Dear design team,

We film buildings, bridges and coastline, and we need a multirotor camera drone that two people can carry to a site and fly within minutes. We expect to buy 200 a year for our crews and partners.

It carries a full-frame mirrorless camera with a 35 mm lens, 0.6 kg together. The body is about 130 mm wide and 95 mm high, with a 1/4-20 tripod thread. The picture must stay level while the aircraft banks 25° either way. The camera must look straight down and at least 25° above the horizon, without propellers or legs in a level picture. Propeller vibration must not reach it, and a torn vibration mount must not let it fall. Crews change lenses within the same weight and must be able to rebalance without new parts.

We charge six-cell, 22.2 V lithium polymer packs. One pack should give 15 minutes of hover at about 700 W. All-up mass must stay below 7 kg, our operating limit. For wind we want total thrust of at least 1.8 times the weight. One failed motor must not bring the aircraft down.

In flight it may be 1.25 m wide over the propellers. It travels in a case 750 × 500 × 250 mm inside. The propellers may come off for this, but the camera stays on and no wire is unplugged. It takes off from grass, so everything that turns must be at least 60 mm above the ground. We fly in dry weather only.

The pilot needs satellite position hold, telemetry and a live picture. Anyone standing next to the aircraft must be able to make it safe before touching a propeller.

Regards,
Head of aerial operations

The designer's answer:

**1. What the brief asks of the structure**

I specify 5.0 kg, but size with 5.7 kg, my estimate with aluminium plates. The weight is then 56 N. Two load cases lead:
- Full thrust: 29 N at each arm tip, 116 N in all.
- A hard landing at 2 g on two feet: 5.7 × 9.81 × 2 / 2 = 56 N per foot.

**2. Eight rotors on four arms**

Four single rotors are lightest, but one failed motor brings them down. Eight in a flat ring fit 1.25 m with 350 mm propellers and would hover on less power. Two of them would turn ahead of the lens, though, about 185 mm either side of the centreline, and eight arms would have to fold.

I stack the rotors in four coaxial pairs with 381 mm propellers. The front axes are 740 mm apart, so the width is 740 + 381 = 1,121 mm. From the lens, the front discs begin about 63° off the line of sight. A 35 mm lens sees 27° to each side.

If one rotor stops, its partner must carry that corner: 56 / 4 = 14 N. A pair gives 29 N after a fifth is lost to stacking, so one alone gives about 29 / 2 / 0.8 = 18 N.

**3. Motors and energy**

Each motor is a direct-drive outrunner, 360 rpm/V, rated 0.25 N m with a 0.4 N m peak.
- Hover: power follows thrust^1.5, so 56 N takes 8 × 14 A × 22.2 V × (56 / 116)^1.5 = 834 W. An eighth of it, at 80% efficiency and 4,520 rpm, is 0.18 N m.
- Full throttle: 14 A × 22.2 V × 0.8 at 6,500 rpm is 0.37 N m. That is close to the peak, so full throttle is for gusts only.

A 10 Ah pack gives 222 Wh × 0.8 / 700 W = 15.2 minutes, but only 12.8 at 834 W.

**4. Camera in the nose, battery behind it**

Under the belly, the camera's swing alone takes more than 145 mm, and there are 165 mm under the frame. With isolators and ground clearance the aircraft would outgrow the 250 mm case. In the nose the camera can swing up past the frame.

The 1.35 kg pack sits 137 mm behind the centre (185 kg mm). It balances the camera (0.585 × 203 = 119 kg mm) and the gimbal. It lies on a shelf under two rails, slides in between the rear legs to a padded stop, and is strapped down.

**5. Arms that fold with their wires in**

A rigid frame misses the case, and removable arms would need plugs in 24 phase wires. So the front arms fold back 90° and the rear ones 60°, rear first.

- **Tube:** carbon, 16 × 14 mm. At the root block's mouth the moment is 29 N × 285 mm = 8.3 N m, which gives 50 MPa.
- **Pivot:** it stands 13 mm beside the tube, so the bore has room for six 2 mm wires. Its moment, 29 × 335 = 9.7 N m, goes into two plates 28 mm apart as 350 N each. Post spigots in reamed holes take this as shear, so the screws only clamp.
- **Lock:** a ramp under the block presses a spring plunger down as the arm opens, and the plunger clicks into a slot. Its 0.13 mm of play, in slot and barrel together, at 44 mm radius becomes 1.0 mm at the rotor.
- **Folded:** the tube snaps into a 50 N spring clip. On a front arm that resists 50 × 72 / 335 = 11 N at the motors.

**6. Centre frame**

Two 2 mm plates of 7075-T6 stand 26 mm apart. Carbon laminate would be lighter. Aluminium also serves as the heat sink for the eight speed controllers, which lie on thermal pads on the lower plate. The plates' mass costs hover time, which is missed below and stays open.

Two 12 × 10 mm carbon rails run aft to the tray and rear legs. In the landing case a rail carries 56 N × 261 mm = 14.6 N m at its last frame hanger, or 166 MPa, and an 8 × 6 mm leg 56 N × 139 mm = 7.8 N m at its socket, or 227 MPa. I reckon with 400 MPa for such tube, to be proved by a drop test.

**7. A gimbal that stays balanced**

Roll and tilt each have a direct-drive hollow-shaft motor, 0.15 N m rated and 0.25 N m peak. About 1 kg hung 2 mm off balance needs 0.02 N m. Slots trim the camera ±8 mm along the lens, 6 mm up, 2 mm down and ±5 mm across. Roll travels ±30°; tilt goes 90° down and 30° up. Rubber-sleeved stops stand 5° beyond.

Twelve silicone dampers carry the gimbal, all in compression: eight below its floating plate in front and four above it behind. The floating plate lies over the front damper shelves, so a torn damper leaves it resting there.

**8. Power, signals and making safe**

Full throttle draws 114 A, and at most 122 A while the rotors speed up, through a 150 A battery plug and 8 AWG leads. Every rotor has its own 25 A fuse, so a short stops one rotor and leaves seven. There is no main fuse, since it could stop all eight. The arming button sits on a carbon boom aft of the rear propeller discs, with its lead inside the tube. The boom hangs between the rails, above the pack's way out, and passes between the folded rear motors. Once the propellers stand still, pulling the battery plug isolates everything.

The phase wires have slack at each root that pays out as the arm folds. Gimbal leads pass through the hollow shafts. HDMI runs only to a converter beside the camera, so thin leads cross the axes.

**Making it, at 200 a year**

- Load-bearing plates: laser-cut 7075-T6, with spigot holes reamed in a jig. No press tools to pay back.
- Roll mount, canopy brackets, battery plate: laser-cut and bent 5052-H32.
- Root blocks, hangers, leg sockets, clip posts, trusses, camera shelf and clamp: milled 6061-T6.
- Posts: turned 7075-T6. Propeller adapters and washers: turned 6061-T6.
- Tube clamp halves: moulded PA6-GF30. Twenty per aircraft make 4,000 a year, enough for a mould; they need draft and even walls.
- Feet: moulded silicone. Canopy: vacuum-formed ASA, so every side face leans.
- Autopilot shelf and receiver plate: routed phenolic laminate.
- Distribution board: FR4, etched and populated.
- Bought: motors, propellers, carbon tubes, electronics, dampers, plungers, clips, connectors and fasteners.

**Assembly and service**

1. Build each arm complete: motors, clamps, wires, root block, dowels. Pinch the block tight.
2. Fit plungers, clips, posts and front legs to the lower plate.
3. Screw on the hangers, push the rails through, slide on the tray with the rear legs, the boom and the arming button, and pinch.
4. Tie down the speed controllers; hang the gimbal.
5. Drop the arms on their posts, plug their phase wires into the speed controllers and close the upper plate, which carries the distribution board.
6. Plug in the other leads; fit autopilot, radios and canopy.
7. Mount and balance the camera; fit battery shelf, pack and propellers.

For service, three screws and a grommet in a slotted hole free the canopy with the satellite receiver still plugged in.

**Check against the brief**

- Width 1.25 m: met, 1,121 mm.
- Case: met, about 690 × 465 × 246 mm folded, propellers off and camera on.
- Mass below 7 kg: met by estimate, 5.7 kg; it exceeds my own 5.0 kg specification and is to be weighed. That specification must be corrected, since lighter plates alone cannot save 0.7 kg.
- Thrust 1.8 times weight: 116 / 56 = 2.1, to be tested.
- 15 minutes at 700 W: missed by calculation, 12.8 minutes at 834 W; to be tested. 700 W would give 15.2, with almost no reserve. A larger pack must be sized with its own weight and balance, and the buyer asked whether the higher power will do.
- One motor out: 18 N against 14 N, to be tested. The remaining motor then gives about 0.37 × 14 / 18 = 0.29 N m, above its rated 0.25, so the pilot must land at once.
- Camera angles: met in hover, ±30° roll, 90° down, 30° up. The aircraft's pitch comes off the tilt range: more than 5° nose down, the camera misses 25° upward; nose up, it misses straight down. The tilt stops must move apart by the pitch flown while filming, which I ask the buyer to name; whether the longer swing clears the trusses and the roll hub must then be checked.
- Clear level picture: met by calculation. Straight down at 25° bank, the nearer front foot stays about 16 mm outside the picture, and 8 mm with the camera trimmed fully aft and to that side. The legs lean 45° for this; at 40° the foot would then reach 7 mm into it.
- Rebalancing: met within the slots' travel. From mid-slot, 8 mm makes up for a 120 g lens whose centre lies 8 × 585 / 120 = 39 mm further forward or back.
- Camera size, thread and six-cell pack: met; the gimbal is drawn round a body of 129 × 94 mm, and the 1/4-20 screw engages 4 mm.
- Flying within minutes: to be tested; eight propellers have to be fitted with a nut each. Carrying by two: met, 5.7 / 2 = 2.9 kg each, plus the case.
- Ground clearance 60 mm: met by calculation for the rotors, 114 mm at the lower shaft tips; not shown for the camera. The camera's grip end comes down to about 75 mm at full roll and tilted up, to 75 − 7 = 68 mm if it is also trimmed fully aft, down and to the grip's side, and to 68 − 5 = 63 mm against the roll stop, 5° further. The legs give 2 to 3 mm under the weight, so that about 60 mm are left at the very worst, to be measured. The dampers' sag comes off that and must be worked out; to make up for it, the roll stops must move in from 35°, which wins about 1 mm a degree. On legs 35 mm lower the camera would miss by 32 mm. Higher ones would outgrow the case: the canopy ends at 246 mm, and the propeller studs, 2 mm beyond their nuts, end level with it.
- Vibration: to be tested. The worst damper may see 5.2 N of its rated 5.9 N at full thrust.
- Torn mount: met; the floating plate is caught.
- Dry weather: met; the motors are unsealed.
- Position hold, telemetry, live picture: equipment fitted, to be tested.
- Making safe: to be tested. The button stands 424 mm behind the centre, and the rear propeller discs end at 208 + 190.5 = 399 mm, so the hand that presses it from the tail stays behind them. Beside the canopy it would be reached through the 249 mm between the discs. The battery plug lies there, and is pulled only when the propellers stand still.

Weak spots: with the roll hub trimmed fully left, the upper truss passes an estimated 0.7 mm under the canopy rim. The formed shell's tolerance and the dampers' give can use that up, so the rim must be cut higher there. The pack has no cut-off of its own, so the autopilot must land at low voltage.

Open points, not yet in the model that follows:
- Holds up release: larger pack, canopy rim, roll stops, mass against specification.
- Waits for the buyer's answer: tilt stops, hover power.

design.py (build123d, millimetres) builds the pieces and their assembly, and ends with product, the parts list, where each made piece names the folder of its shop programs. Its other words: bodies: what moves as one, the first standing still; joins: how the copies of a body hold; joints: a tree, each at 0 in the pose drawn; stops: copies that meet at the end of a range; cables: drawn only; order: each copy with the way it comes from, and how far; show: about six seconds of the product at work; yearly: how many are made in a year; spec: the ratings, loads, sizes and flows of such a product; drives: what moves each axis; tools: tool points with their payload; balances: it walks, flies, swims or balances. Part 1 of 3:

FILE: design.py
"""Coaxial X8 camera drone: four folding arms, eight rotors and a two-axis gimbal in the nose. The nose points to -y."""

import math
from collections import defaultdict

from build123d import *


# ---------------------------------------------------------------- sizes

SHEET, THICK_SHEET = 2, 3
FRAME_T = SHEET
M3_CLEAR, HOLLOW_CORNER = 3.4, 5
BASE = (Align.CENTER, Align.CENTER, Align.MIN)
FLIP, UP, DOWN = Rot(180, 0, 0), (0, 0, 1), (0, 0, -1)
LEFT, RIGHT, FORE, AFT = (1, 0, 0), (-1, 0, 0), (0, -1, 0), (0, 1, 0)
SIDES, LEVELS = {1: "left", -1: "right"}, {1: "upper", -1: "lower"}

# Arms. "In" is measured along the tube from the rotor axis toward the body.
ARM_Z = 180
ARMS = {"front": dict(x=370, y=-208, heading=-20, fold=90, rest=72), "rear": dict(x=315, y=208, heading=30, fold=60, rest=60)}
TUBE_D, TUBE_BORE, TUBE_OUT, TUBE_IN = 16, 14, 26.5, 339
DECK_GAP = 26
LOWER_Z = ARM_Z - DECK_GAP / 2 - FRAME_T
UPPER_Z = ARM_Z + DECK_GAP / 2
DECK_Z = UPPER_Z + FRAME_T
POST_D, POST_PLAY, POST_THREAD, POST_CHAMFER = 7, 0.05, 10.5, 0.3
SPIGOT_D, SPIGOT_L = 4.5, 1.8  # a post's ends stand in reamed holes, which take the thrust's moment as shear

# An arm's root. "At" is measured outward along the tube from the pivot, which stands beside it
PIVOT_IN, ROOT_SPAN, STOP_AT, STOP_GAP = 335, 13, 33, 0.2
ROOT_H, ROOT_RINGS, ROOT_SPINE, ROOT_FILLET, ROOT_PLAY = 24.4, [(0, 11), (45, 10)], 4, 4.5, 0.05  # rings: at, thickness
SLIT, SINK_D, SINK, LEAD_IN = 1, 6, 3.5, 0.4
PIVOT_WASHER = 1  # two neoprene washers are squeezed by a fifth and brake the fold
DOWEL_D, DOWEL_L, DOWEL_AT, DOWEL_GRIP, DOWEL_PLAY = 2.5, 20, 22, 0.02, 0.05
LOCK_AT, LOCK_D, LOCK_PLAY, LOCK_REACH, LOCK_STROKE = 44, 4, 0.04, 4, 4.5
LOCK_SLOT, LOCK_DEPTH = (5, 4.05), 4
RAMP_D, RAMP_ANGLES, RAMP_DEPTH = 8, (9, 32), 4.2  # over these angles of the fold the ramp pushes the plunger's pin down
PLUNGER_THREAD, PLUNGER_NUT = 6, dict(thread=6, body=11, high=4, shank=8.7)  # index plunger M6 in a hardened self-clinching nut
PLUNGER_SEAT = FRAME_T + PLUNGER_NUT["high"]
CLIP_W, CLIP_T, CLIP_MOUTH, CLIP_GRIP, CLIP_NECK, CLIP_BASE, CLIP_LIP = 15, 0.8, 13.5, 0.1, 9, 10.2, (4, 35)  # base: from the tube's axis; lip: length, flare
CLIP_POST = (10, DECK_GAP, 6)

# Split clamps: a pair stands as high as the gap between the centre plates
CLAMP_T, CLAMP_SPAN, CLAMP_GAP, CLAMP_WALL, CLAMP_DRAFT = 9, 12.5, 0.8, 2.2, 1
POD_CLAMP = 22

# Motors: four M3 on a 25 circle
MOTOR_D, MOTOR_PCD, STATOR_D, STATOR_SLOTS, MAGNETS = 42, 25, 35, 12, 14
MOTOR_Z = DECK_GAP / 2 + SHEET
ROTOR_MOTOR = dict(base=7, ring=10, top=26, shaft=4, race=9, wide=4, tube=12, seats=(2, 17))  # 684 bearings
GIMBAL_MOTOR = dict(base=10, ring=11, top=27, shaft=8, race=12, wide=3.5, tube=15, seats=(2, 18))  # MR128 bearings
MOTOR_GAP, SHAFT_BORE, LEAD_Z = 0.5, 6, 3.5
ADAPTER_D, ADAPTER_FLANGE, ADAPTER_PCD, ADAPTER_HOLE, ADAPTER_SCREWS = 21, 2.5, 16, 2.7, 3
SEAT_D, SEAT_Z, STUD_D, STUD_TOP, STUD_THREAD, STUD_CHAMFER, PILOT_DEPTH = 11, 6.5, 6, 25, 12, 0.7, 3  # the upper studs end level with the canopy
WASHER_D, WASHER_TOP_D, WASHER_BORE, WASHER_T, WASHER_RIM = 15, 12, 6.2, 2.5, 1.2
HUB_D, HUB_H, BLADE_DROP = 16, 7, 2
BLADE_ANGLES = {("front", 1): (54, 52), ("front", -1): (54, 55), ("rear", 1): (55, 57), ("rear", -1): (55, 57)}
# Blade of a 15 x 5 propeller: radius, chord, leading edge ahead of the centre line, pitch angle, thickness
BLADE = [(5, 11, 5.5, 2, 5.5), (17, 15, 6.5, 12, 5), (32, 27, 10, 19, 4.3), (48, 37, 13, 18.5, 3.6), (66, 39, 14, 16, 3.2), (95, 35, 14, 12.5, 2.7),
         (130, 28, 12, 9.5, 2.1), (162, 21, 9, 7.5, 1.6), (181, 15, 6, 6.5, 1.2), (190.5, 8, 1.5, 6.5, 0.8)]

# Plates, each by the +x half of its outline
LOWER_OUTLINE = [(25, -83), (25, -110), (46, -114), (52, -127), (78, -139), (98, -131), (112, -98), (98, 0), (74, 80), (65, 129)]
UPPER_OUTLINE = [(34, -113), (38, -131), (77, -146), (95, -128), (109, -88), (97, 0), (76, 78), (72, 112), (58, 121)]  # notch for the roll arm
TRAY_OUTLINE = [(68, 150), (50, 183), (62, 202), (63, 222), (51, 238), (47, 258), (33, 308), (12, 302)]
TRAY_SLOTS, TRAY_SLOT = [(35, 249), (32, 267)], (20, 7)
TRAY_WINDOWS = [[(2, 284), (14, 274), (14, 295)], [(2, 241), (14, 230), (14, 252)]]
TRAY_EYE_Y = 262

# Rails
RAIL_X, RAIL_D, RAIL_BORE, RAIL_PLAY, RAIL_FROM, RAIL_TO = 30, 12, 10, 0.1, -78, 228
BOOM_FROM, BOOM_TO = 188, 428  # carries the arming button aft of the rear propeller discs
HANGER_T, HANGER_H, HANGER_SPAN = 8, 18, 10
RAIL_Z, HUNG_Z = LOWER_Z - HANGER_H / 2, LOWER_Z - HANGER_H - FRAME_T
DAMPER_ROWS, TAIL_ROW, TRAY_ROWS = (-72, 23), 123, (194, 222)
FRAME_ROWS, BATTERY_ROWS = (*DAMPER_ROWS, TAIL_ROW), (TAIL_ROW, TRAY_ROWS[0])

# The battery lies on a shelf under the rails and slides out at the tail
BATTERY, BATTERY_Y, BATTERY_PAD, BATTERY_DROP = (64, 165, 59), 137, (56, 24, 1.5), 65
BATTERY_PLATE_T, BATTERY_STOP, BATTERY_STOP_CORNER, STOP_PAD = 1.5, (40, 16), 4, (32, 12, 1.5)
BATTERY_FRONT, BATTERY_PLATE_Z = BATTERY_Y - BATTERY[1] / 2 - STOP_PAD[2], LOWER_Z - HANGER_H - BATTERY_DROP - BATTERY_PLATE_T
BATTERY_Z = BATTERY_PLATE_Z + BATTERY_PLATE_T + BATTERY_PAD[2]
STRAP_ROWS, STRAP_W, STRAP_T, STRAP_SLOT = (104, 176), 20, 1.5, 3
SOCKET, SOCKET_AT, SOCKET_BOLTS, SOCKET_POLES, SOCKET_DEPTH, PLUG_L = (34, 26, 16), (-62, 148), 8, 9, 12, 24  # AS150 class
CONTACT_D, CONTACT_PIN = 9, 7

# The gimbal stands on eight dampers in front and bears up against four behind, so that all are pressed
FRONT_DAMPERS, REAR_DAMPERS = [(x, y) for x in (31, 46) for y in (-104, -89)], [(31, 33), (46, 33)]
DAMPER_H, DAMPER_NECK, DAMPER_POSTS = 12, 6.5, [(50, -76), (50, -56)]
FLOAT_Z, DAMPER_SHELF_Z = HUNG_Z - DAMPER_H - FRAME_T, HUNG_Z - DECK_GAP - FRAME_T

# Legs
LEG_D, LEG_BORE, LEG_LEAN, LEG_PLAY, LEG_SEAT, LEG_GRIP = 8, 6, 45, 0.1, 8, 19
LEGS = {"front": dict(x=77, y=-124, heading=-20), "rear": dict(x=53, y=228, heading=97)}
SOCKET_W, SOCKET_T, SOCKET_HEEL, SOCKET_SCREWS = 13, 11, -23, (-6, -18)
FOOT_D, FOOT_L, FOOT_SOLE, FOOT_ROUND, FOOT_EDGE, FOOT_STRETCH = 14, 19, 4, 6, 2, 0.5

# Gimbal
GIMBAL_Z, TILT_Y, ROLL_BASE_Y, TILT_BASE_X = 154, -203, -91, 83
ROLL_RANGE, TILT_RANGE = [-30, 30], [-30, 90]
OVERRUN, BUFFER_D, BUFFER_CORE, BUFFER_L, ROLL_BUFFER, TILT_BUFFER = 5, 7, 5, 30, (30, 180), (26, 45)  # padded stops: radius and angle
TRIM_ALONG, TRIM_ACROSS, TRIM_UP, TRIM_DOWN = 8, 5, 6, 2  # slots to balance the camera: along and across each way, up and down
HUB_Y = ROLL_BASE_Y - GIMBAL_MOTOR["top"]
HORN_W, HUB_THROAT = 5, (-18.5, 9)  # the roll hub's stops, and its edge between them
TRUSS_Y = HUB_Y - THICK_SHEET
TRUSS_T, TRUSS_Z, EDGE_THREAD = 6, 15, 8
TRUSS_OUTLINE = [(13, TRUSS_Y), (38, TRUSS_Y), (40, -131), (TILT_BASE_X, -155), (TILT_BASE_X, -180), (70, -180), (66, -165.5), (44, -148), (13, -134)]
TRUSS_WINDOWS = [[(19, -132.5), (37, -133), (46, -138.5), (41, -143)], [(49, -140.5), (70, -152.5), (66, -161), (45, -144.5)]]
TRUSS_HUB_SCREWS, TRUSS_SIDE_SCREWS = (24, 32), (-163, -175)
CRADLE_T, CRADLE_W = THICK_SHEET, 36
CRADLE_X = TILT_BASE_X - GIMBAL_MOTOR["top"] - CRADLE_T
CAMERA_X, CAMERA_FRONT, CAMERA_H, CAMERA_SIDE, LENS_Z = -11, -211, 67, 50, 35
SHELF_Z, SHELF_T, CRADLE_SCREWS = 113.5, 6, 9
SHELF_OUTLINE = [(CRADLE_X, -224), (30, -231), (-30, -229), (-73, -219), (-77, -204), (-60, -184), (CAMERA_X, -181), (CRADLE_X, -185)]
SHELF_WINDOWS = [[(-66, -207), (-56, -190), (-45, -190), (-45, -207)], [(-41, -207), (-41, -190), (-20, -190), (-20, -207)],
                 [(-3, -221), (-3, -190), (11, -190), (11, -221)], [(14, -221), (14, -190), (30, -192), (30, -207), (23, -221)]]
MOUNT_T, MOUNT_W, MOUNT_CORNER, MOUNT_TAIL, MOUNT_BOLTS, BUSH_D = 2.5, 42, 15, -56, [(13, -62), (13, -76)], 8
TRIPOD_D, TRIPOD_BACK, TRIPOD_CLEAR = 6.35, 14, 6.6  # 1/4-20 UNC
CAMERA_Z = SHELF_Z + SHELF_T
TOP_CLAMP_X, TOP_CLAMP_PAD, PAD_SQUEEZE = 17, 1.5, 0.3

# Satellite receiver on the right front arm
GPS_CLAMPS, GPS_IN, GPS, GPS_SEAM, GPS_BEVEL, GPS_OUTLET = (147, 194), 169, (40, 40, 9), 3.5, (3, 5), (5, 3.5)  # bevel: high, wide; outlet: y, z

# Canopy: the +x half of the top's edge, and each facet's lean from the vertical
CANOPY_RIM, CANOPY_TOP, CANOPY_WALL = 200, 246, 1.6
NOTCH_IN, NOTCH_OUT, SHOULDER, TAIL_OUT, TAIL_IN = (22, -99), (56, -114), (74.5, -99), (55.5, 10), (20, 2)
NOSE_LEAN, NOTCH_LEAN, CORNER_LEAN, SIDE_LEAN, TAIL_LEAN, FRONT_SKIRT_LEAN, REAR_SKIRT_LEAN = 39, 31, 42, 41, 60, 6, 20
FRONT_SKIRT, REAR_SKIRT, TAIL_Y, TAIL_LAND = ((97, -131), (111.5, -84)), ((95, 17), (78, 60)), 70, 0.8
GILLS, GILL_W, GILL_SLANT = [(36, 36), (52, 41), (68, 44)], 4, 36  # lower end along the side from its rear corner, length
GILL_FOOT, CANOPY_SCREW_ALONG, CANOPY_SCREW_Z = 55, 91, 210
BRACKET_T, BRACKET_W, BRACKET_FOOT, BRACKET_BOLT, BRACKET_END = 1.5, 16, 28, (23.5, 4), 5
BRACKET_STUD = (3, 10)  # self-clinching, and flush where the root blocks swing under it
CANOPY_BUSH = (28, 8)  # on the right front skirt: from its rear corner, and up
LEAD_SLOT = GILL_W  # from that hole down to the rim: the canopy goes on and off over the receiver's lead
CANOPY_NUT = dict(thread=3, body=6.3, high=1.5, shank=4.2)  # self-clinching
BRACKET_INSET = CANOPY_WALL + 0.1  # the formed shell drops over its brackets with a little play

# Electronics
ESC, ESC_PAD, ESC_RISER, BULLET, BULLET_PITCH = (17, 45, 7), 0.5, 9, (3.2, 5), 3.4
ESC_X, ESC_Y = {"front": {-1: 48.5, 1: 66.5}, "rear": {-1: 12, 1: 30}}, {"front": -3.5, "rear": -44.5}  # by the arm and the rotor that each drives
ESC_Z = LOWER_Z + FRAME_T + ESC_PAD
TIE_W, TIE_T, TIE_SLOT, UNIT_THREAD = 2.5, 1, 2.5, 6
BOARD_T, BOARD_Z, BOARD_POSTS, STANDOFF_H = 1.6, DECK_Z + 5, [(46, -53.5), (33, 1.5)], 15
BOARD_FRONT, BOARD_SIDE, HEADER_SIDE, BOARD_BACK, BOARD_TOP = -58, 51, 50, 6, BOARD_Z + BOARD_T
BOARD_OUTLINE = [(BOARD_SIDE, BOARD_FRONT), (BOARD_SIDE, -21), (76, -21), (76, BOARD_BACK), (39, BOARD_BACK), (39, 20)]
SUPPLY_X, SUPPLY_PITCH, SUPPLY_PINS, SUPPLY_HOLE = {"front": ESC_X["front"], "rear": {-1: 15.5, 1: 33}}, 3.5, 13.25, 1.9  # AMASS MR30PW
TERMINAL, TERMINAL_AT, TERMINAL_HOLE, LUG_T, LUG_BARREL, LUG_L = (10, 10, 6), (8, -5), 5.6, 1.5, (8, 12), 18
MAIN_RISER, MAIN_HOLE, GIMBAL_RISER_Y = (4.5, 36), (22, 12), -74  # where these leads pass the centre plates
MAIN_SLOT = (MAIN_HOLE[1], (MAIN_HOLE[0] - MAIN_HOLE[1]) / 2, 0, [(0, MAIN_RISER[1])])
AUTOPILOT, AUTOPILOT_Y, AUTOPILOT_FOAM = (81.5, 50, 15.5), -36, (70, 44, 3)
AUTOPILOT_SHELF_Z = BOARD_TOP + STANDOFF_H
RADIO, RADIO_AT, BUTTON, BUTTON_Y = (26, 46, 12), (78, -45), (18, 14, 7), 424
CONTROLLER, CONTROLLER_Y, CONTROLLER_BOLTS = (54, 54, 12), -13, [(x, y) for x in (-22.5, 22.5) for y in (-22.5, 22.5)]
TRANSMITTER, TRANSMITTER_X, TRANSMITTER_BOLTS = (22, 40, 9), -39, [(0, -12), (0, 12)]
CONVERTER, CONVERTER_BACK, SENSOR = (8, 32, 20), 10, (8, 16, 12)

# Keyed plugs: width, height, length inside and outside the socket. Their headers on the board: width, length, height
PLUGS = {"Supply": (10.5, 3.8, 6, 8), "Gimbal": (7.3, 4.1, 5, 3), "Phase": (7.8, 4.5, 5, 2), "Signal": (13.8, 2.8, 3, 2), "Unit": (8.8, 2.8, 3, 2), "Micro": (5, 2.6, 3, 2), "Video": (6.4, 2.8, 5, 1)}
HEADERS = {"Supply": (12, 15, 5.3), "Gimbal": (9.9, 11.5, 6.1), "Signal": (15.8, 4.2, 4.3), "Unit": (10.8, 4.2, 4.3)}
PLUG_KEY, PLUG_GRIP, VIDEO_HEAD = 0.9, 0.04, (10, 16, 3)


# ---------------------------------------------------------------- shared geometry

def both_sides(points):
    return [(side * x, y) for side in (1, -1) for x, y in points]


def whole(half):
    """A symmetric outline from its +x half."""
    return list(half) + [(-x, y) for x, y in reversed(half)]


def rounded(points, radius, hollow=None):
    """A polygon with round corners; those that point inward take the radius hollow."""
    turns = [(b[0] - a[0]) * (c[1] - b[1]) - (b[1] - a[1]) * (c[0] - b[0]) for a, b, c in zip(points[-1:] + points, points, points[1:] + points[:1])]
    sense = turns[points.index(max(points))]
    with BuildSketch() as sketch:
        Polygon(*points, align=None)
        for corner, turn in zip(points, turns):
            fillet(sketch.vertices().sort_by_distance((*corner, 0))[0], hollow if hollow and turn * sense < 0 else radius)
    return sketch.sketch


def oblong(x, y, width, length):
    return [(x + i * width / 2, y + j * length / 2) for i, j in ((-1, -1), (1, -1), (1, 1), (-1, 1))]


def bolt_circle(diameter, count=4, start=45):
    return [(diameter / 2 * math.cos(a), diameter / 2 * math.sin(a)) for a in (math.radians(start + 360 * k / count) for k in range(count))]


def polar(radius, angle):
    return radius * math.cos(math.radians(angle)), radius * math.sin(math.radians(angle))


def flat_plate(outline, corner, holes, windows=(), thickness=SHEET, window_corner=2, slots=(), hollow=HOLLOW_CORNER):
    """A plate on z = 0. holes: {diameter: places}; slots: width, play each way, angle, places."""
    with BuildPart() as plate:
        extrude(rounded(outline, corner, hollow), thickness, dir=(0, 0, 1))
        for window in windows:
            extrude(rounded(window, window_corner), thickness, dir=(0, 0, 1), mode=Mode.SUBTRACT)
        for diameter, centres in holes.items():
            with Locations(*centres):
                Cylinder(diameter / 2, thickness, align=BASE, mode=Mode.SUBTRACT)
        for width, play, angle, centres in slots:
            with BuildSketch():
                with Locations(*centres):
                    SlotCenterToCenter(2 * play, width, rotation=angle)
            extrude(amount=thickness, mode=Mode.SUBTRACT)
    return plate.part


def mirrored(windows):
    return [[(side * x, y) for x, y in window] for side in (1, -1) for window in windows]


def heading_frame(x, y, z, heading, side):
    return Pos(side * x, y, z) * Rot(0, 0, heading if side > 0 else 180 - heading)


def arm_frame(end, side=1):
    """On the rotor axis, x outward along the tube. The arm folds toward y * side."""
    return heading_frame(ARMS[end]["x"], ARMS[end]["y"], ARM_Z, ARMS[end]["heading"], side)


def pivot_frame(end, side=1):
    """Half-way up an arm's pivot, x outward along the open arm."""
    return arm_frame(end, side) * Pos(-PIVOT_IN, side * ROOT_SPAN)


def lock_frame(end, side=1):
    """On top of the lower plate at an arm's plunger."""
    return pivot_frame(end, side) * Pos(LOCK_AT, 0, -DECK_GAP / 2)


def clip_frame(end, side=1):
    """On the folded tube's axis at its clip, whose back lies toward y."""
    return pivot_frame(end, side) * Rot(0, 0, side * ARMS[end]["fold"]) * Pos(ARMS[end]["rest"], -side * ROOT_SPAN) * Rot(0, 0, 90 - 90 * side)


def leg_frame(end, side=1):
    return heading_frame(LEGS[end]["x"], LEGS[end]["y"], LOWER_Z, LEGS[end]["heading"], side)


def point(frame, x=0.0, y=0.0, z=0.0):
    return tuple((frame * Pos(x, y, z)).position)


def way(frame, x, y, z):
    return tuple(round(v, 6) for v in Vector(point(frame, x, y, z)) - frame.position)


def arm_posts(end):
    """Pivot and open stop of the +x arm."""
    return [point(pivot_frame(end))[:2], point(pivot_frame(end), STOP_AT, -ROOT_SPAN - (TUBE_D + POST_D) / 2 - STOP_GAP)[:2]]


def outer_bolts(rows):
    """In the solid side of the rail hangers."""
    return both_sides([(RAIL_X + HANGER_SPAN, y) for y in rows])


def pinch_bolts(rows):
    """In their slit side."""
    return both_sides([(RAIL_X - HANGER_SPAN, y) for y in rows])


def leg_screws(end):
    return both_sides([point(leg_frame(end), u)[:2] for u in SOCKET_SCREWS])


def esc_frame(end, side, level):
    """Under a speed controller, y toward its motor's sockets."""
    return Pos(side * ESC_X[end][level], ESC_Y[end], ESC_Z) * Rot(0, 0, 180 * (end == "front"))


def esc_pair(end):
    """The middle and the width of an arm's two speed controllers."""
    inner, outer = ESC_X[end].values()
    return (inner + outer) / 2, outer - inner + ESC[0]


def header_frames():
    """Each header's kind, and a frame on the distribution board under its mouth, y outward."""
    frames = {(end, side, level): ("Supply", Pos(side * SUPPLY_X[end][level], edge, BOARD_TOP) * Rot(0, 0, turn))
              for end, edge, turn in (("front", BOARD_BACK, 0), ("rear", BOARD_FRONT, 180)) for side in SIDES for level in LEVELS}
    return frames | {"gimbal": ("Gimbal", Pos(0, BOARD_FRONT, BOARD_TOP) * Rot(0, 0, 180)), "signals": ("Signal", Pos(-HEADER_SIDE, AUTOPILOT_Y, BOARD_TOP) * Rot(0, 0, 90)),
                     "power": ("Unit", Pos(HEADER_SIDE, AUTOPILOT_Y, BOARD_TOP) * Rot(0, 0, -90))}


def mouth(x, y, z, outward):
    """A frame at a socket's mouth, z outward."""
    return Plane((x, y, z), x_dir=AFT if outward == UP else (-outward[1], outward[0], 0), z_dir=outward).location


def facet(a, b, z, lean):
    """The plane through the level edge a to b whose outside lies to the right of it; x runs along the edge, y up the slope."""
    along = Vector(b[0] - a[0], b[1] - a[1]).normalized()
    out = Vector(along.Y, -along.X) * math.cos(math.radians(lean)) + Vector(0, 0, math.sin(math.radians(lean)))
    return Plane(origin=(*a, z), x_dir=along, z_dir=out)


def facet_pair(a, b, z, lean):
    return [facet(a, b, z, lean), facet((-b[0], b[1]), (-a[0], a[1]), z, lean)]


def side_facet(side):
    """The canopy's long facet, from its rear top corner."""
    plane = facet_pair(SHOULDER, TAIL_OUT, CANOPY_TOP, SIDE_LEAN)[side < 0]
    return Plane(origin=(side * TAIL_OUT[0], TAIL_OUT[1], CANOPY_TOP), x_dir=plane.x_dir, z_dir=plane.z_dir)


def tail_facet():
    return facet((0, TAIL_Y), (-1, TAIL_Y), CANOPY_RIM, SIDE_LEAN)


def canopy_screws():
    """A frame on the canopy's outside at each of its screws."""
    slope = 1 / math.cos(math.radians(SIDE_LEAN))
    return [*(side_facet(side).location * Pos(-side * CANOPY_SCREW_ALONG, (CANOPY_SCREW_Z - CANOPY_TOP) * slope) for side in (1, -1)),
            tail_facet().location * Pos(0, (CANOPY_SCREW_Z - CANOPY_RIM) * slope)]


def canopy_bush():
    """A frame on the right front skirt where the satellite receiver's lead enters."""
    return facet_pair(*FRONT_SKIRT, CANOPY_RIM, FRONT_SKIRT_LEAN)[1].location * Pos(*CANOPY_BUSH)


BRACKET_RISE = (CANOPY_SCREW_Z - DECK_Z - BRACKET_INSET * math.sin(math.radians(SIDE_LEAN))) / math.cos(math.radians(SIDE_LEAN))


def bracket_frames():
    """On the upper plate at each bracket's heel, y inward."""
    return [screw * Pos(0, -BRACKET_RISE, -BRACKET_INSET) * Rot(SIDE_LEAN - 90, 0, 0) for screw in canopy_screws()]


def bracket_bolts(frame):
    return [frame * Pos(k * BRACKET_BOLT[1], BRACKET_BOLT[0]) for k in (-1, 1)]


ARM_POSTS = both_sides(arm_posts("front") + arm_posts("rear"))
POSTS = ARM_POSTS + leg_screws("front")
LOCKS = both_sides([point(lock_frame(end))[:2] for end in ARMS])
CLIP_SCREWS = both_sides([point(clip_frame(end), 0, CLIP_BASE + CLIP_T + CLIP_POST[2] / 2)[:2] for end in ARMS])
SOCKET_SCREW_PLACES = [(SOCKET_AT[0], SOCKET_AT[1] + k * SOCKET_BOLTS) for k in (-1, 1)]
SOCKET_THREADS = [-SOCKET_DEPTH - SOCKET[1] / 2 + k * SOCKET_BOLTS for k in (-1, 1)]
UNIT_SCREWS = [(x, CONTROLLER_Y + y) for x, y in CONTROLLER_BOLTS] + [(TRANSMITTER_X + x, CONTROLLER_Y + y) for x, y in TRANSMITTER_BOLTS]
MOTOR_BOLTS = bolt_circle(MOTOR_PCD)
POD_BOLTS = [(u * POD_CLAMP, v * CLAMP_SPAN) for u in (-1, 1) for v in (-1, 1)]
GPS_BOLTS = [(GPS_IN - s, v * CLAMP_SPAN) for s in GPS_CLAMPS for v in (-1, 1)]
LEAN_SIN, LEAN_COS = math.sin(math.radians(LEG_LEAN)), math.cos(math.radians(LEG_LEAN))
FOOT_END = (LOWER_Z - (FOOT_D / 2 - FOOT_ROUND) * LEAN_SIN - FOOT_ROUND) / LEAN_COS + FOOT_ROUND  # along the leg, so that the foot meets the floor
LEG_L = FOOT_END - FOOT_SOLE - LEG_SEAT
LEG_AXIS = Rot(0, 180 - LEG_LEAN, 0)
TOP_CLAMP_Z = CAMERA_Z + CAMERA_H + TOP_CLAMP_PAD - PAD_SQUEEZE
CRADLE_EDGE_SCREWS = [(TILT_Y + k * CRADLE_SCREWS, z) for z in (SHELF_Z + SHELF_T / 2, TOP_CLAMP_Z + SHELF_T / 2) for k in (-1, 1)]

# The sockets in each bought unit: kind of plug, and place in the unit
PORTS = {
    "Autopilot": {"power": ("Unit", mouth(AUTOPILOT[0] / 2, 0, 6, LEFT)), "signals": ("Signal", mouth(-AUTOPILOT[0] / 2, 0, 6, RIGHT)),
                  "Control receiver": ("Unit", mouth(AUTOPILOT[0] / 2, -15, 6, LEFT)), "Telemetry radio": ("Unit", mouth(-AUTOPILOT[0] / 2, -15, 6, RIGHT)),
                  "satellite": ("Unit", mouth(20, -AUTOPILOT[1] / 2, 6, FORE)), "button": ("Unit", mouth(25, AUTOPILOT[1] / 2, 6, AFT))},
    "Control receiver": {"lead": ("Unit", mouth(-7, -6, RADIO[2], UP))},
    "Telemetry radio": {"lead": ("Unit", mouth(7, -6, RADIO[2], UP))},
    "Gimbal controller": {"supply": ("Gimbal", mouth(0, CONTROLLER[1] / 2, 4, AFT)), "video": ("Micro", mouth(-15, CONTROLLER[1] / 2, 4, AFT)),
                          **{name: (kind, mouth(x, -CONTROLLER[1] / 2, 4, FORE)) for name, kind, x in (("roll", "Phase", -3), ("tilt", "Phase", 6), ("sensor", "Micro", 14))}},
    "Video transmitter": {"supply": ("Micro", mouth(0, TRANSMITTER[1] / 2, 3, AFT)), "picture": ("Micro", mouth(0, -TRANSMITTER[1] / 2, 3, FORE))},
    "Video converter": {"picture": ("Micro", mouth(0, -CONVERTER_BACK, CONVERTER[2], UP))},
    "Camera": {"picture": ("Video", mouth(CAMERA_SIDE, 22, 50, LEFT))},  # HDMI type D
    **{f"{kind} header": {"lead": (kind, mouth(0, 0, size[2] / 2, AFT))} for kind, size in HEADERS.items()},
}


# ---------------------------------------------------------------- centre frame

def make_lower_plate():
    """It is the speed controllers' heat sink too."""
    windows = [oblong(0, GIMBAL_RISER_Y, 11, 8), oblong(0, -2, 62, 30), whole([(36, 64), (52, 94), (50, 104)]),
               *mirrored([[(46, -62), (72, -66), (97, -80), (91, -30), (46, -32)], [(50, 26), (82, 22), (74, 46), (68, 38), (54, 34)]])]
    ties = both_sides([(middle + k * (width + TIE_SLOT) / 2, ESC_Y[end]) for end in ARMS for middle, width in [esc_pair(end)] for k in (-1, 1)])
    holes = {M3_CLEAR: outer_bolts(FRAME_ROWS) + pinch_bolts(FRAME_ROWS) + CLIP_SCREWS, SPIGOT_D: POSTS, PLUNGER_NUT["shank"]: LOCKS}
    return flat_plate(whole(LOWER_OUTLINE), 3, holes, windows, FRAME_T, slots=[(TIE_SLOT, TIE_W / 2, 90, ties), MAIN_SLOT])


def make_upper_plate():
    windows = [oblong(0, -85.5, 78, 35), oblong(0, -28, 72, 44),
               *mirrored([oblong(58, 27, 32, 14), [(42, -44), (62, -44), (62, -16), (74, -16), (84, 2), (82, 13), (42, 13)], [(15, 63), (44, 56), (64, 60), (62, 103), (15, 103)]])]
    studs = [point(bolt)[:2] for frame in bracket_frames() for bolt in bracket_bolts(frame)]
    holes = {M3_CLEAR: CLIP_SCREWS + both_sides(BOARD_POSTS), SPIGOT_D: POSTS, BRACKET_STUD[0]: studs}
    return flat_plate(whole(UPPER_OUTLINE), 3, holes, windows, FRAME_T, slots=[MAIN_SLOT])


def make_tray():
    windows = mirrored(TRAY_WINDOWS + [oblong(x, y, *TRAY_SLOT) for x, y in TRAY_SLOTS]) + [oblong(0, TRAY_EYE_Y, 7, 11)]
    return flat_plate(whole(TRAY_OUTLINE), 3, {M3_CLEAR: outer_bolts(TRAY_ROWS) + pinch_bolts(TRAY_ROWS) + both_sides([(HANGER_SPAN, y) for y in TRAY_ROWS]) + leg_screws("rear")}, windows, FRAME_T)


def battery_floor():
    """The flat of the battery plate up to its bend, with a wing for the socket."""
    (front, rear), edge, wing = BATTERY_ROWS, RAIL_X + HANGER_SPAN + 6, SOCKET_AT[0] - 10
    half = [(BATTERY_STOP[0] / 2, BATTERY_FRONT), (BATTERY_STOP[0] / 2, BATTERY_FRONT + 12), (edge - 6, STRAP_ROWS[0] - 16), (edge, front - 6), (edge, rear + 6), (24, rear + 26)]
    outline = whole(half)
    outline[8:8] = [(-edge, SOCKET_AT[1] + 22), (wing, SOCKET_AT[1] + 13), (wing, SOCKET_AT[1] - 13)]
    straps = both_sides([((BATTERY[0] + STRAP_SLOT) / 2, y) for y in STRAP_ROWS])
    windows = [oblong(0, sum(STRAP_ROWS) / 2, 56, 40), oblong(0, rear + 8, 40, 20)]
    with BuildPart() as floor:
        add(flat_plate(outline, 4, {M3_CLEAR: outer_bolts(BATTERY_ROWS) + SOCKET_SCREW_PLACES}, windows, BATTERY_PLATE_T, slots=[(STRAP_SLOT, STRAP_W / 2, 90, straps)]))
        with Locations((0, BATTERY_FRONT + 3)):
            Box(BATTERY_STOP[0], 6, BATTERY_PLATE_T, align=BASE)
        split(bisect_by=Plane.XZ.offset(-BATTERY_FRONT - BATTERY_PLATE_T), keep=Keep.BOTTOM)
    return floor.part


def make_battery_plate():
    """The battery's shelf; its front end is bent up as a stop."""
    thick, (width, high) = BATTERY_PLATE_T, BATTERY_STOP
    with BuildPart() as plate:
        with BuildSketch(Plane.YZ) as section:
            with Locations((BATTERY_FRONT, 0)):
                Polygon((-thick, 0), (3 * thick, 0), (3 * thick, thick), (0, thick), (0, high), (-thick, high), align=None)
            fillet(section.vertices().sort_by_distance((BATTERY_FRONT, thick, 0))[0], thick)
            fillet(section.vertices().sort_by_distance((BATTERY_FRONT - thick, 0, 0))[0], 2 * thick)
        extrude(amount=width / 2, both=True)
        fillet(plate.edges().filter_by(Axis.Y).group_by(Axis.Z)[-1], BATTERY_STOP_CORNER)
        add(battery_floor())
    return plate.part


def make_damper_plate():
    outline = whole([(56, -83), (56, -50), (46, -42), (46, 16), (53, 25), (53, 40), (24, 40), (24, 26), (34, 16), (34, -58), (26, -69)])
    return flat_plate(outline, 3, {M3_CLEAR: outer_bolts(DAMPER_ROWS), SPIGOT_D: both_sides(DAMPER_POSTS), DAMPER_NECK: both_sides(REAR_DAMPERS)}, thickness=FRAME_T)


def make_damper_shelf():
    """Hangs on two posts under the front dampers; the right one is the same, turned over."""
    outline = [(24, -111), (53, -111), (56, -83), (56, -50), (44, -50), (40, -74), (24, -83)]
    return flat_plate(outline, 3, {SPIGOT_D: DAMPER_POSTS, DAMPER_NECK: FRONT_DAMPERS}, thickness=FRAME_T)


def make_floating_plate():
    """Forked round the roll motor and the main leads, and waisted at the posts."""
    outline = whole([(24, -82), (24, -111), (53, -111), (53, -83), (42, -83), (42, -48), (52, -38), (52, 40), (24, 40), (14, 19)])
    windows = [oblong(0, -49, 30, 12), oblong(0, CONTROLLER_Y, 32, 38), oblong(-TRANSMITTER_X, CONTROLLER_Y + 6, 12, 50)]
    return flat_plate(outline, 3, {M3_CLEAR: both_sides(MOUNT_BOLTS) + UNIT_SCREWS, DAMPER_NECK: both_sides(FRONT_DAMPERS + REAR_DAMPERS)}, windows, FRAME_T)


def make_autopilot_shelf():
    (front_x, front_y), (rear_x, rear_y) = BOARD_POSTS
    outline = whole([(front_x + 5, front_y - 6), (front_x + 5, front_y + 5), (rear_x + 6, front_y + 12), (rear_x + 6, rear_y + 5), (rear_x - 6, rear_y + 5), (rear_x - 12, -13)])
    return flat_plate(outline, 3, {M3_CLEAR: both_sides(BOARD_POSTS)})


def make_distribution_board():
    supply = [point(frame, k * SUPPLY_PITCH, -SUPPLY_PINS)[:2] for kind, frame in header_frames().values() if kind == "Supply" for k in (-1, 0, 1)]
    holes = {3.2: both_sides(BOARD_POSTS), TERMINAL_HOLE: both_sides([TERMINAL_AT]), SUPPLY_HOLE: supply}
    return flat_plate(whole(BOARD_OUTLINE), 2, holes, thickness=BOARD_T, hollow=1)


def make_post():
    """Spacer between two plates, with a spigot at each end. Four are the arms' pivots, four their stops, four tie the front legs to both centre plates, and four carry the damper shelves."""
    with BuildPart() as post:
        Cylinder((POST_D - POST_PLAY) / 2, DECK_GAP, align=BASE)
        with Locations((0, 0, DECK_GAP / 2)):
            Cylinder((SPIGOT_D - POST_PLAY) / 2, DECK_GAP + 2 * SPIGOT_L)
        chamfer(post.edges().filter_by(GeomType.CIRCLE).filter_by(lambda e: e.radius > SPIGOT_D / 2 or not -1 < e.center().Z < DECK_GAP + 1), POST_CHAMFER)
        with Locations((0, 0, -SPIGOT_L), (0, 0, DECK_GAP + SPIGOT_L - POST_THREAD)):
            Cylinder(1.5, POST_THREAD, align=BASE, mode=Mode.SUBTRACT)
        Cylinder(1.25, DECK_GAP, align=BASE, mode=Mode.SUBTRACT)
    return post.part


def make_clip_post():
    """Stands between the centre plates and carries an arm's clip on its face."""
    return edge_tapped(flat_plate(oblong(0, 0, *CLIP_POST[:2]), 1, {3: [(0, 0)]}, thickness=CLIP_POST[2]), "clip post")


def make_tube_clamp():
    """Half of a split clamp, cored out from its flat face. The tube runs along x."""
    high = (DECK_GAP - CLAMP_GAP) / 2
    with BuildPart() as core:
        with BuildSketch():
            RectangleRounded(CLAMP_T - 2 * CLAMP_WALL, 2 * (CLAMP_SPAN - M3_CLEAR / 2 - CLAMP_WALL), 1)
        extrude(amount=high - 4, taper=CLAMP_DRAFT)
        with Locations((0, 0, DECK_GAP / 2)):
            Cylinder(TUBE_D / 2 + CLAMP_WALL, CLAMP_T, rotation=(0, 90, 0), mode=Mode.SUBTRACT)
    with BuildPart() as half:
        with BuildSketch():
            SlotCenterToCenter(2 * CLAMP_SPAN, CLAMP_T, rotation=90)
        extrude(amount=high, taper=CLAMP_DRAFT)
        with Locations((0, 0, DECK_GAP / 2)):
            Cylinder(TUBE_D / 2, 2 * CLAMP_T, rotation=(0, 90, 0), mode=Mode.SUBTRACT)
        with Locations((0, CLAMP_SPAN), (0, -CLAMP_SPAN)):
            Cone(M3_CLEAR / 2 - 0.05, M3_CLEAR / 2 + 0.1, high, align=BASE, mode=Mode.SUBTRACT)
        add(core.part, mode=Mode.SUBTRACT)
        with Locations((0, 0, DECK_GAP / 2)):  # groove for the dowel that sets a motor pod upright
            Cylinder((DOWEL_D + 2 * DOWEL_PLAY) / 2, 2 * CLAMP_SPAN, rotation=(90, 0, 0), mode=Mode.SUBTRACT)
    return half.part


def lead_in(diameter):
    """The chamfer at a hole's mouth, which lies on z = 0 and opens upward."""
    with BuildPart() as cone:
        Cone(diameter / 2, diameter / 2 + LEAD_IN, LEAD_IN, align=(Align.CENTER, Align.CENTER, Align.MAX))
    return cone.part


def make_rail_hanger():
    """Screwed under a plate by its +y side; the screw on the slit side pinches the rail, which runs along x."""
    with BuildPart() as hanger:
        with BuildSketch():
            SlotCenterToCenter(2 * HANGER_SPAN, HANGER_T, rotation=90)
        extrude(amount=HANGER_H / 2, both=True)
        Cylinder((RAIL_D + RAIL_PLAY) / 2, HANGER_T, rotation=(0, 90, 0), mode=Mode.SUBTRACT)
        with Locations(*[Pos(k * HANGER_T / 2, 0) * Rot(0, 90 * k, 0) for k in (-1, 1)]):
            add(lead_in(RAIL_D + RAIL_PLAY), mode=Mode.SUBTRACT)
        with Locations((0, HANGER_SPAN), (0, -HANGER_SPAN)):
            Cylinder(1.5, HANGER_H, mode=Mode.SUBTRACT)
        with Locations((0, -HANGER_SPAN)):
            Cylinder(M3_CLEAR / 2, HANGER_H, align=BASE, mode=Mode.SUBTRACT)
            Box(HANGER_T, 2 * HANGER_SPAN, SLIT, mode=Mode.SUBTRACT)
    return hanger.part


def socket_profile():
    """The leg socket from the side: x outward, y up."""
    mouth, half = LEG_SEAT + LEG_GRIP, SOCKET_W / 2
    on_leg = lambda along, across: (along * LEAN_SIN + across * LEAN_COS, -along * LEAN_COS + across * LEAN_SIN)
    return [(SOCKET_HEEL, 0), (SOCKET_HEEL, -SOCKET_T), on_leg((SOCKET_T - half * LEAN_SIN) / LEAN_COS, -half), on_leg(mouth, -half), on_leg(mouth, half), (on_leg(mouth, half)[0] - 4, 0)]


def make_leg_socket():
    """Lies on its side: x outward, y up."""
    upright = Rot(-90, 0, 0)
    with BuildPart() as socket:
        with BuildSketch() as side:
            Polygon(*socket_profile(), align=None)
            fillet(side.vertices().sort_by_distance((*socket_profile()[2], 0))[0], 5)
        extrude(amount=SOCKET_W / 2, both=True)
        with Locations(upright * LEG_AXIS * Pos(0, 0, LEG_SEAT)):
            Cylinder((LEG_D + LEG_PLAY) / 2, LEG_GRIP, align=BASE, mode=Mode.SUBTRACT)
        with Locations(*[upright * Pos(u, 0) * Rot(180, 0, 0) for u in SOCKET_SCREWS]):
            Cylinder(M3_CLEAR / 2, SOCKET_T, align=BASE, mode=Mode.SUBTRACT)
    return socket.part


def make_foot():
    with BuildPart() as foot:
        with BuildSketch(Plane.XZ) as section:
            Rectangle(FOOT_D / 2, FOOT_L, align=(Align.MIN, Align.MIN))
            fillet(section.vertices().group_by(Axis.X)[-1].sort_by(Axis.Y)[0], FOOT_ROUND)
            fillet(section.vertices().group_by(Axis.X)[-1].sort_by(Axis.Y)[-1], FOOT_EDGE)
        revolve(axis=Axis.Z)
        with Locations((0, 0, FOOT_SOLE)):
            Cylinder((LEG_D - FOOT_STRETCH) / 2, FOOT_L, align=BASE, mode=Mode.SUBTRACT)  # stretched over the leg
    return foot.part


# ---------------------------------------------------------------- canopy

def canopy_body(inset=0.0, rim=CANOPY_RIM):
    """The faceted solid, inset from the canopy's outside."""
    nose = [facet((-NOTCH_IN[0], NOTCH_IN[1]), NOTCH_IN, CANOPY_TOP, NOSE_LEAN), *facet_pair(NOTCH_IN, NOTCH_OUT, CANOPY_TOP, NOTCH_LEAN)]
    tail = [facet(TAIL_IN, (-TAIL_IN[0], TAIL_IN[1]), CANOPY_TOP, TAIL_LEAN), *facet_pair(TAIL_OUT, TAIL_IN, CANOPY_TOP, TAIL_LEAN)]
    sides = [Plane.XY.offset(CANOPY_TOP), tail_facet(), *facet_pair(NOTCH_OUT, SHOULDER, CANOPY_TOP, CORNER_LEAN), side_facet(1), side_facet(-1),
             *facet_pair(*FRONT_SKIRT, CANOPY_RIM, FRONT_SKIRT_LEAN), *facet_pair(*REAR_SKIRT, CANOPY_RIM, REAR_SKIRT_LEAN)]
    notches = []
    for planes in (nose, tail):
        with BuildPart() as notch:
            with Locations((0, 0, rim - 1)):
                Box(500, 500, CANOPY_TOP, align=BASE)
            for plane in planes:
                split(bisect_by=plane.offset(-inset), keep=Keep.TOP)
        notches.append(notch.part)
    with BuildPart() as body:
        with Locations((0, 0, rim)):
            Box(400, 400, CANOPY_TOP, align=BASE)
        for plane in sides:
            split(bisect_by=plane.offset(-inset), keep=Keep.BOTTOM)
        add(notches, mode=Mode.SUBTRACT)
    return body.part


def gill_frames(side):
    return [side_facet(side).location * Pos(-side * along, -GILL_FOOT) * Rot(0, 0, side * GILL_SLANT) * Pos(0, length / 2) for along, length in GILLS]


def make_canopy():
    with BuildPart() as canopy:
        add(canopy_body())
        add(canopy_body(CANOPY_WALL, CANOPY_RIM - 1), mode=Mode.SUBTRACT)
        split(bisect_by=Plane.XZ.offset(TAIL_LAND - TAIL_Y), keep=Keep.TOP)  # takes the feather edge off the tail
        for side in (1, -1):
            for frame, (_, length) in zip(gill_frames(side), GILLS):
                with BuildSketch(Plane(frame)):
                    SlotOverall(length, GILL_W, rotation=90)
                extrude(amount=2 * CANOPY_WALL, both=True, mode=Mode.SUBTRACT)
        with Locations(*canopy_screws()):
            Cylinder(M3_CLEAR / 2, 4 * CANOPY_WALL, mode=Mode.SUBTRACT)
        with Locations(canopy_bush()):
            Cylinder(BUSH_D / 2, 3 * CANOPY_WALL, mode=Mode.SUBTRACT)
            Box(LEAD_SLOT, 2 * CANOPY_BUSH[1], 3 * CANOPY_WALL, align=(Align.CENTER, Align.MAX, Align.CENTER), mode=Mode.SUBTRACT)
    return canopy.part


def make_canopy_bracket():
    """A foot along +y and a tab that leans in over it, under the canopy's facet."""
    tab = Rot(90 - SIDE_LEAN, 0, 0)
    with BuildPart() as bracket:
        with BuildSketch(Plane.YZ) as section:
            tip, under = point(tab, 0, BRACKET_RISE + BRACKET_END)[1:], point(tab, 0, BRACKET_RISE + BRACKET_END, -BRACKET_T)[1:]
            heel = (BRACKET_T / math.tan(math.radians(90 - SIDE_LEAN) / 2), BRACKET_T)
            Polygon((0, 0), (BRACKET_FOOT, 0), (BRACKET_FOOT, BRACKET_T), heel, under, tip, align=None)
            fillet(section.vertices().sort_by_distance((*heel, 0))[0], BRACKET_T)
            fillet(section.vertices().sort_by(Axis.X)[0], 2 * BRACKET_T)
        extrude(amount=BRACKET_W / 2, both=True)
        with Locations(*bracket_bolts(Pos())):
            Cylinder(M3_CLEAR / 2, BRACKET_T, align=BASE, mode=Mode.SUBTRACT)
        with Locations(tab * Pos(0, BRACKET_RISE)):
            Cylinder(CANOPY_NUT["shank"] / 2, 2 * BRACKET_T, mode=Mode.SUBTRACT)
    return bracket.part


# ---------------------------------------------------------------- arms

def ramp_line():
    """The way of the ball end's centre along the ramp under the left root block, from beyond its deep end to beyond its run-out."""
    shallow, deep = (Vector(*polar(LOCK_AT, -angle), depth) + (0, ROOT_SPAN, -(ROOT_H + RAMP_D) / 2) for angle, depth in zip(RAMP_ANGLES, (0, RAMP_DEPTH)))
    along = (shallow - deep).normalized()
    return deep - along * RAMP_D / 2, shallow + along * RAMP_D / 4


def root_plan():
    length = ROOT_RINGS[1][0]
    with BuildSketch() as plan:
        for at, thick in ROOT_RINGS:
            with Locations((at, 0)):
                SlotCenterToCenter(2 * ROOT_SPAN, thick, rotation=90)
        with Locations((0, ROOT_SPAN)):
            Rectangle(length, ROOT_SPINE, align=(Align.MIN, Align.MAX))
        fillet(plan.vertices().filter_by(lambda v: v.Y > 0 and 0 < v.X < length), ROOT_FILLET)
    return plan.sketch


def make_left_root_block():
    """Two slit rings on a spine. The tube runs along x to a shoulder in the inner ring, which turns on the pivot; the outer one takes the plunger."""
    (_, inner), (outer_at, outer) = ROOT_RINGS
    deep, shallow = ramp_line()
    with BuildPart() as block:
        extrude(root_plan(), ROOT_H / 2, both=True)
        with Locations(Pos(PIVOT_IN - TUBE_IN, 0) * Rot(0, 90, 0)):
            Cylinder((TUBE_D + ROOT_PLAY) / 2, outer_at + outer, align=BASE, mode=Mode.SUBTRACT)
            Cylinder(TUBE_BORE / 2, inner, mode=Mode.SUBTRACT)
        with Locations(Pos(outer_at + outer / 2, 0) * Rot(0, 90, 0)):
            add(lead_in(TUBE_D + ROOT_PLAY), mode=Mode.SUBTRACT)
        with Locations((0, ROOT_SPAN)):
            Cylinder(POST_D / 2, ROOT_H, mode=Mode.SUBTRACT)
            with Locations(Pos(0, 0, ROOT_H / 2), Pos(0, 0, -ROOT_H / 2) * FLIP):
                add(lead_in(POST_D), mode=Mode.SUBTRACT)
        for at, thick in ROOT_RINGS:
            with Locations((at, -ROOT_SPAN)):
                Box(thick, 2 * ROOT_SPAN, SLIT, mode=Mode.SUBTRACT)
                Cylinder(1.5, ROOT_H, mode=Mode.SUBTRACT)
                Cylinder(M3_CLEAR / 2, ROOT_H, align=BASE, mode=Mode.SUBTRACT)
                with Locations((0, 0, ROOT_H / 2 - SINK)):
                    Cylinder(SINK_D / 2, SINK, align=BASE, mode=Mode.SUBTRACT)
        with Locations((DOWEL_AT, ROOT_SPAN)):
            Cylinder((DOWEL_D - DOWEL_GRIP) / 2, 2 * ROOT_SPAN, rotation=(90, 0, 0), mode=Mode.SUBTRACT)
        with BuildSketch(Plane.XY.offset(-ROOT_H / 2)):  # the slot runs toward the pivot, so that the lock needs no setting
            with Locations((LOCK_AT, ROOT_SPAN)):
                SlotOverall(*LOCK_SLOT)
        extrude(amount=LOCK_DEPTH, mode=Mode.SUBTRACT)
        with Locations(Plane(deep, z_dir=shallow - deep).location):
            Cylinder(RAMP_D / 2, (shallow - deep).length, align=BASE, mode=Mode.SUBTRACT)
    return block.part


def make_right_root_block():
    with BuildPart() as block:
        add(mirror(make_left_root_block(), Plane.YZ, mode=Mode.PRIVATE))
    return block.part


def make_motor_plate():
    end, side = POD_CLAMP + 5, CLAMP_SPAN + 5
    outline = whole([(8, -MOTOR_D / 2), (end, -side), (end, side), (8, MOTOR_D / 2)])
    return flat_plate(outline, 4, {M3_CLEAR: MOTOR_BOLTS + POD_BOLTS, 10: [(0, 0)]})


def make_receiver_plate():
    outer, inner, side = GPS_BOLTS[0][0] + 6, GPS_BOLTS[-1][0] - 5, CLAMP_SPAN + 5
    half = [(outer, side), (outer - 14, 24), (inner + 16, 24), (inner, side)]
    return flat_plate(half + [(x, -y) for x, y in reversed(half)], 4, {M3_CLEAR: GPS_BOLTS}, thickness=THICK_SHEET)


def make_propeller_adapter():
    with BuildPart() as adapter:
        with BuildSketch(Plane.XZ):
            Polygon((0, 0), (ADAPTER_D / 2, 0), (ADAPTER_D / 2, ADAPTER_FLANGE), (SEAT_D / 2, ADAPTER_FLANGE), (SEAT_D / 2, SEAT_Z), (STUD_D / 2, SEAT_Z),
                    (STUD_D / 2, STUD_TOP - STUD_CHAMFER), (STUD_D / 2 - STUD_CHAMFER, STUD_TOP), (0, STUD_TOP), align=None)
        revolve(axis=Axis.Z)
        Cylinder(ROTOR_MOTOR["shaft"] / 2, PILOT_DEPTH, align=BASE, mode=Mode.SUBTRACT)  # centres on the motor's shaft
        Cylinder(ROTOR_MOTOR["shaft"] / 2 - 0.1, PILOT_DEPTH + 0.6, align=BASE, mode=Mode.SUBTRACT)
        with Locations(*bolt_circle(ADAPTER_PCD, ADAPTER_SCREWS, 0)):
            Cylinder(ADAPTER_HOLE / 2, ADAPTER_FLANGE, align=BASE, mode=Mode.SUBTRACT)
    return adapter.part


def make_propeller_washer():
    with BuildPart() as washer:
        with BuildSketch(Plane.XZ):
            Polygon((WASHER_BORE / 2, 0), (WASHER_D / 2, 0), (WASHER_D / 2, WASHER_RIM), (WASHER_TOP_D / 2, WASHER_T), (WASHER_BORE / 2, WASHER_T), align=None)
        revolve(axis=Axis.Z)
    return washer.part


# ---------------------------------------------------------------- gimbal

def stop_angle(buffer):
    """The angle that a buffer's radius takes up, seen from the axis."""
    return math.degrees(math.asin(BUFFER_D / 2 / buffer[0]))

def mount_face():
    """The roll mount's upright about the roll axis, with an ear for the buffer."""
    with BuildSketch() as face:
        with Locations((0, MOTOR_D / 2)):
            Rectangle(MOUNT_W, MOTOR_D / 2 + GIMBAL_Z - FLOAT_Z - MOUNT_T, align=(Align.CENTER, Align.MAX))
        fillet(face.vertices().group_by(Axis.Y)[-1], MOUNT_CORNER)
        SlotCenterPoint((-MOUNT_W / 2, 0), polar(*ROLL_BUFFER), 10)
        Circle(BUSH_D / 2, mode=Mode.SUBTRACT)
        with Locations(*MOTOR_BOLTS, polar(*ROLL_BUFFER)):
            Circle(M3_CLEAR / 2, mode=Mode.SUBTRACT)
    return face.sketch


def make_roll_mount():
    """An angle whose foot lies under the floating plate and whose upright carries the roll motor."""
    low, back, top = FLOAT_Z - MOUNT_T, ROLL_BASE_Y + MOUNT_T, FLOAT_Z + 2 * MOUNT_T
    with BuildPart() as mount:
        with BuildSketch(Plane.YZ) as section:
            Polygon((ROLL_BASE_Y, low), (MOUNT_TAIL, low), (MOUNT_TAIL, FLOAT_Z), (back, FLOAT_Z), (back, top), (ROLL_BASE_Y, top), align=None)
            fillet(section.vertices().sort_by_distance((back, FLOAT_Z, 0))[0], MOUNT_T)
            fillet(section.vertices().sort_by_distance((ROLL_BASE_Y, low, 0))[0], 2 * MOUNT_T)
        extrude(amount=MOUNT_W / 2, both=True)
        extrude(Plane.XZ.offset(-back) * Pos(0, GIMBAL_Z) * mount_face(), MOUNT_T, dir=FORE)
        with Locations(*[(x, y, low) for x, y in both_sides(MOUNT_BOLTS)]):
            Cylinder(M3_CLEAR / 2, MOUNT_T, align=BASE, mode=Mode.SUBTRACT)
    return mount.part


def make_roll_hub():
    """On the roll motor's bell, where it slides sideways to balance; the two trusses are screwed to it. Its horns meet the buffer with faces parallel to the slots, so the stops stay put."""
    end, high, (stop_x, stop_y) = TRUSS_HUB_SCREWS[1] + 6, TRUSS_Z + 4.5, polar(ROLL_BUFFER[0], ROLL_BUFFER[1] - ROLL_RANGE[1] - OVERRUN)
    face, tip, root = stop_y + BUFFER_D / 2, stop_x - TRIM_ACROSS - 2.5, stop_x + TRIM_ACROSS + BUFFER_D
    half = [(end, high), (root + 2 * HORN_W, high), (root + 2, face + HORN_W), (tip, face + HORN_W), (tip, face), (root, face), HUB_THROAT]
    bolts = [(x, k * TRUSS_Z) for x in TRUSS_HUB_SCREWS for k in (-1, 1)]
    slots = [(M3_CLEAR, TRIM_ACROSS, 0, MOTOR_BOLTS), (BUSH_D, TRIM_ACROSS, 0, [(0, 0)])]
    return flat_plate(half + [(x, -y) for x, y in reversed(half)], 2, {M3_CLEAR: bolts}, [oblong(26, 0, 14, 16)], THICK_SHEET, slots=slots, hollow=2)


def edge_hole_frames(piece):
    """A frame at the mouth of each M3 hole in the edge of a milled plate, z inward."""
    if piece == "clip post":
        return [Pos(0, k * DECK_GAP / 2, CLIP_POST[2] / 2) * Rot(90 * k, 0, 0) for k in (-1, 1)]
    if piece == "truss":
        return [*(Pos(x, TRUSS_Y, TRUSS_T / 2) * Rot(90, 0, 0) for x in TRUSS_HUB_SCREWS), *(Pos(TILT_BASE_X, y, TRUSS_T / 2) * Rot(0, -90, 0) for y in TRUSS_SIDE_SCREWS)]
    return [Pos(CRADLE_X, y, SHELF_T / 2) * Rot(0, -90, 0) for y, _ in CRADLE_EDGE_SCREWS[:2]]


def edge_tapped(plate, piece):
    with BuildPart() as part:
        add(plate)
        with Locations(*edge_hole_frames(piece)):
            Cylinder(1.5, EDGE_THREAD, align=BASE, mode=Mode.SUBTRACT)
            Cylinder(1.25, EDGE_THREAD + 1.5, align=BASE, mode=Mode.SUBTRACT)
    return part.part


def make_gimbal_truss():
    return edge_tapped(flat_plate(TRUSS_OUTLINE, 2, {}, TRUSS_WINDOWS, TRUSS_T), "truss")


def make_tilt_plate():
    """Carries the tilt motor and its buffer; x runs aft from the tilt axis, y up."""
    aft, high, (ear_x, ear_y) = TRUSS_SIDE_SCREWS[0] - TILT_Y + 8, TRUSS_Z + 4.5, polar(*TILT_BUFFER)
    outline = [(-20, -9), (-9, -high), (aft, -high), (aft, high), (ear_x + 11, high), (ear_x + 3, ear_y + 5), (-6, high + 1), (-20, 9)]
    bolts = MOTOR_BOLTS + [(ear_x, ear_y)] + [(y - TILT_Y, k * TRUSS_Z) for y in TRUSS_SIDE_SCREWS for k in (-1, 1)]
    return flat_plate(outline, 4, {M3_CLEAR: bolts, BUSH_D: [(0, 0)]}, [oblong(32, 0, 22, 16)], THICK_SHEET)


def make_cradle_plate():
    """On the tilt motor's bell; x runs aft from the tilt axis, y up. Shelf and top clamp slide in its slots, and the ends of its notch meet the buffer."""
    low, high = SHELF_Z - GIMBAL_Z - TRIM_DOWN - 1.5, TOP_CLAMP_Z + SHELF_T - GIMBAL_Z + TRIM_UP + 1.5
    (radius, angle), beyond, half = TILT_BUFFER, OVERRUN + stop_angle(TILT_BUFFER), CRADLE_W / 2
    down, up = angle - TILT_RANGE[1] - beyond, angle - TILT_RANGE[0] + beyond
    inner, outer = radius - BUFFER_D + 1, radius + BUFFER_D - 1.5
    notch = [polar(outer, down), polar(inner, down), (half, -6), (half, 6), polar(inner, 50), polar(inner, up), polar(outer, up), (CRADLE_SCREWS + 6, polar(outer, up)[1] - 2)]
    outline = [(CRADLE_SCREWS + 6, low), *notch, (CRADLE_SCREWS + 6, high), (-CRADLE_SCREWS - 6, high), (-half, 0), (-CRADLE_SCREWS - 6, low)]
    slots = [(M3_CLEAR, (TRIM_UP + TRIM_DOWN) / 2, 90, [(y - TILT_Y, z - GIMBAL_Z + (TRIM_UP - TRIM_DOWN) / 2) for y, z in CRADLE_EDGE_SCREWS])]
    return flat_plate(outline, 2, {M3_CLEAR: MOTOR_BOLTS, BUSH_D: [(0, 0)]}, thickness=CRADLE_T, slots=slots, hollow=2)


def make_camera_shelf():
    slot = (TRIPOD_CLEAR, TRIM_ALONG, 90, [(CAMERA_X, CAMERA_FRONT + TRIPOD_BACK)])
    return edge_tapped(flat_plate(SHELF_OUTLINE, 3, {}, SHELF_WINDOWS, SHELF_T, 3, [slot]), "shelf")


def make_top_clamp():
    front, back = TILT_Y - CRADLE_SCREWS - 5, TILT_Y + CRADLE_SCREWS + 5
    outline = [(CRADLE_X, front), (CRADLE_X - 11, front), (CRADLE_X - 15, CAMERA_FRONT + 3), (TOP_CLAMP_X, CAMERA_FRONT + 3), (TOP_CLAMP_X, CAMERA_FRONT + 30), (CRADLE_X - 14, CAMERA_FRONT + 30), (CRADLE_X, back)]
    return edge_tapped(flat_plate(outline, 2, {}, thickness=SHELF_T), "top clamp")
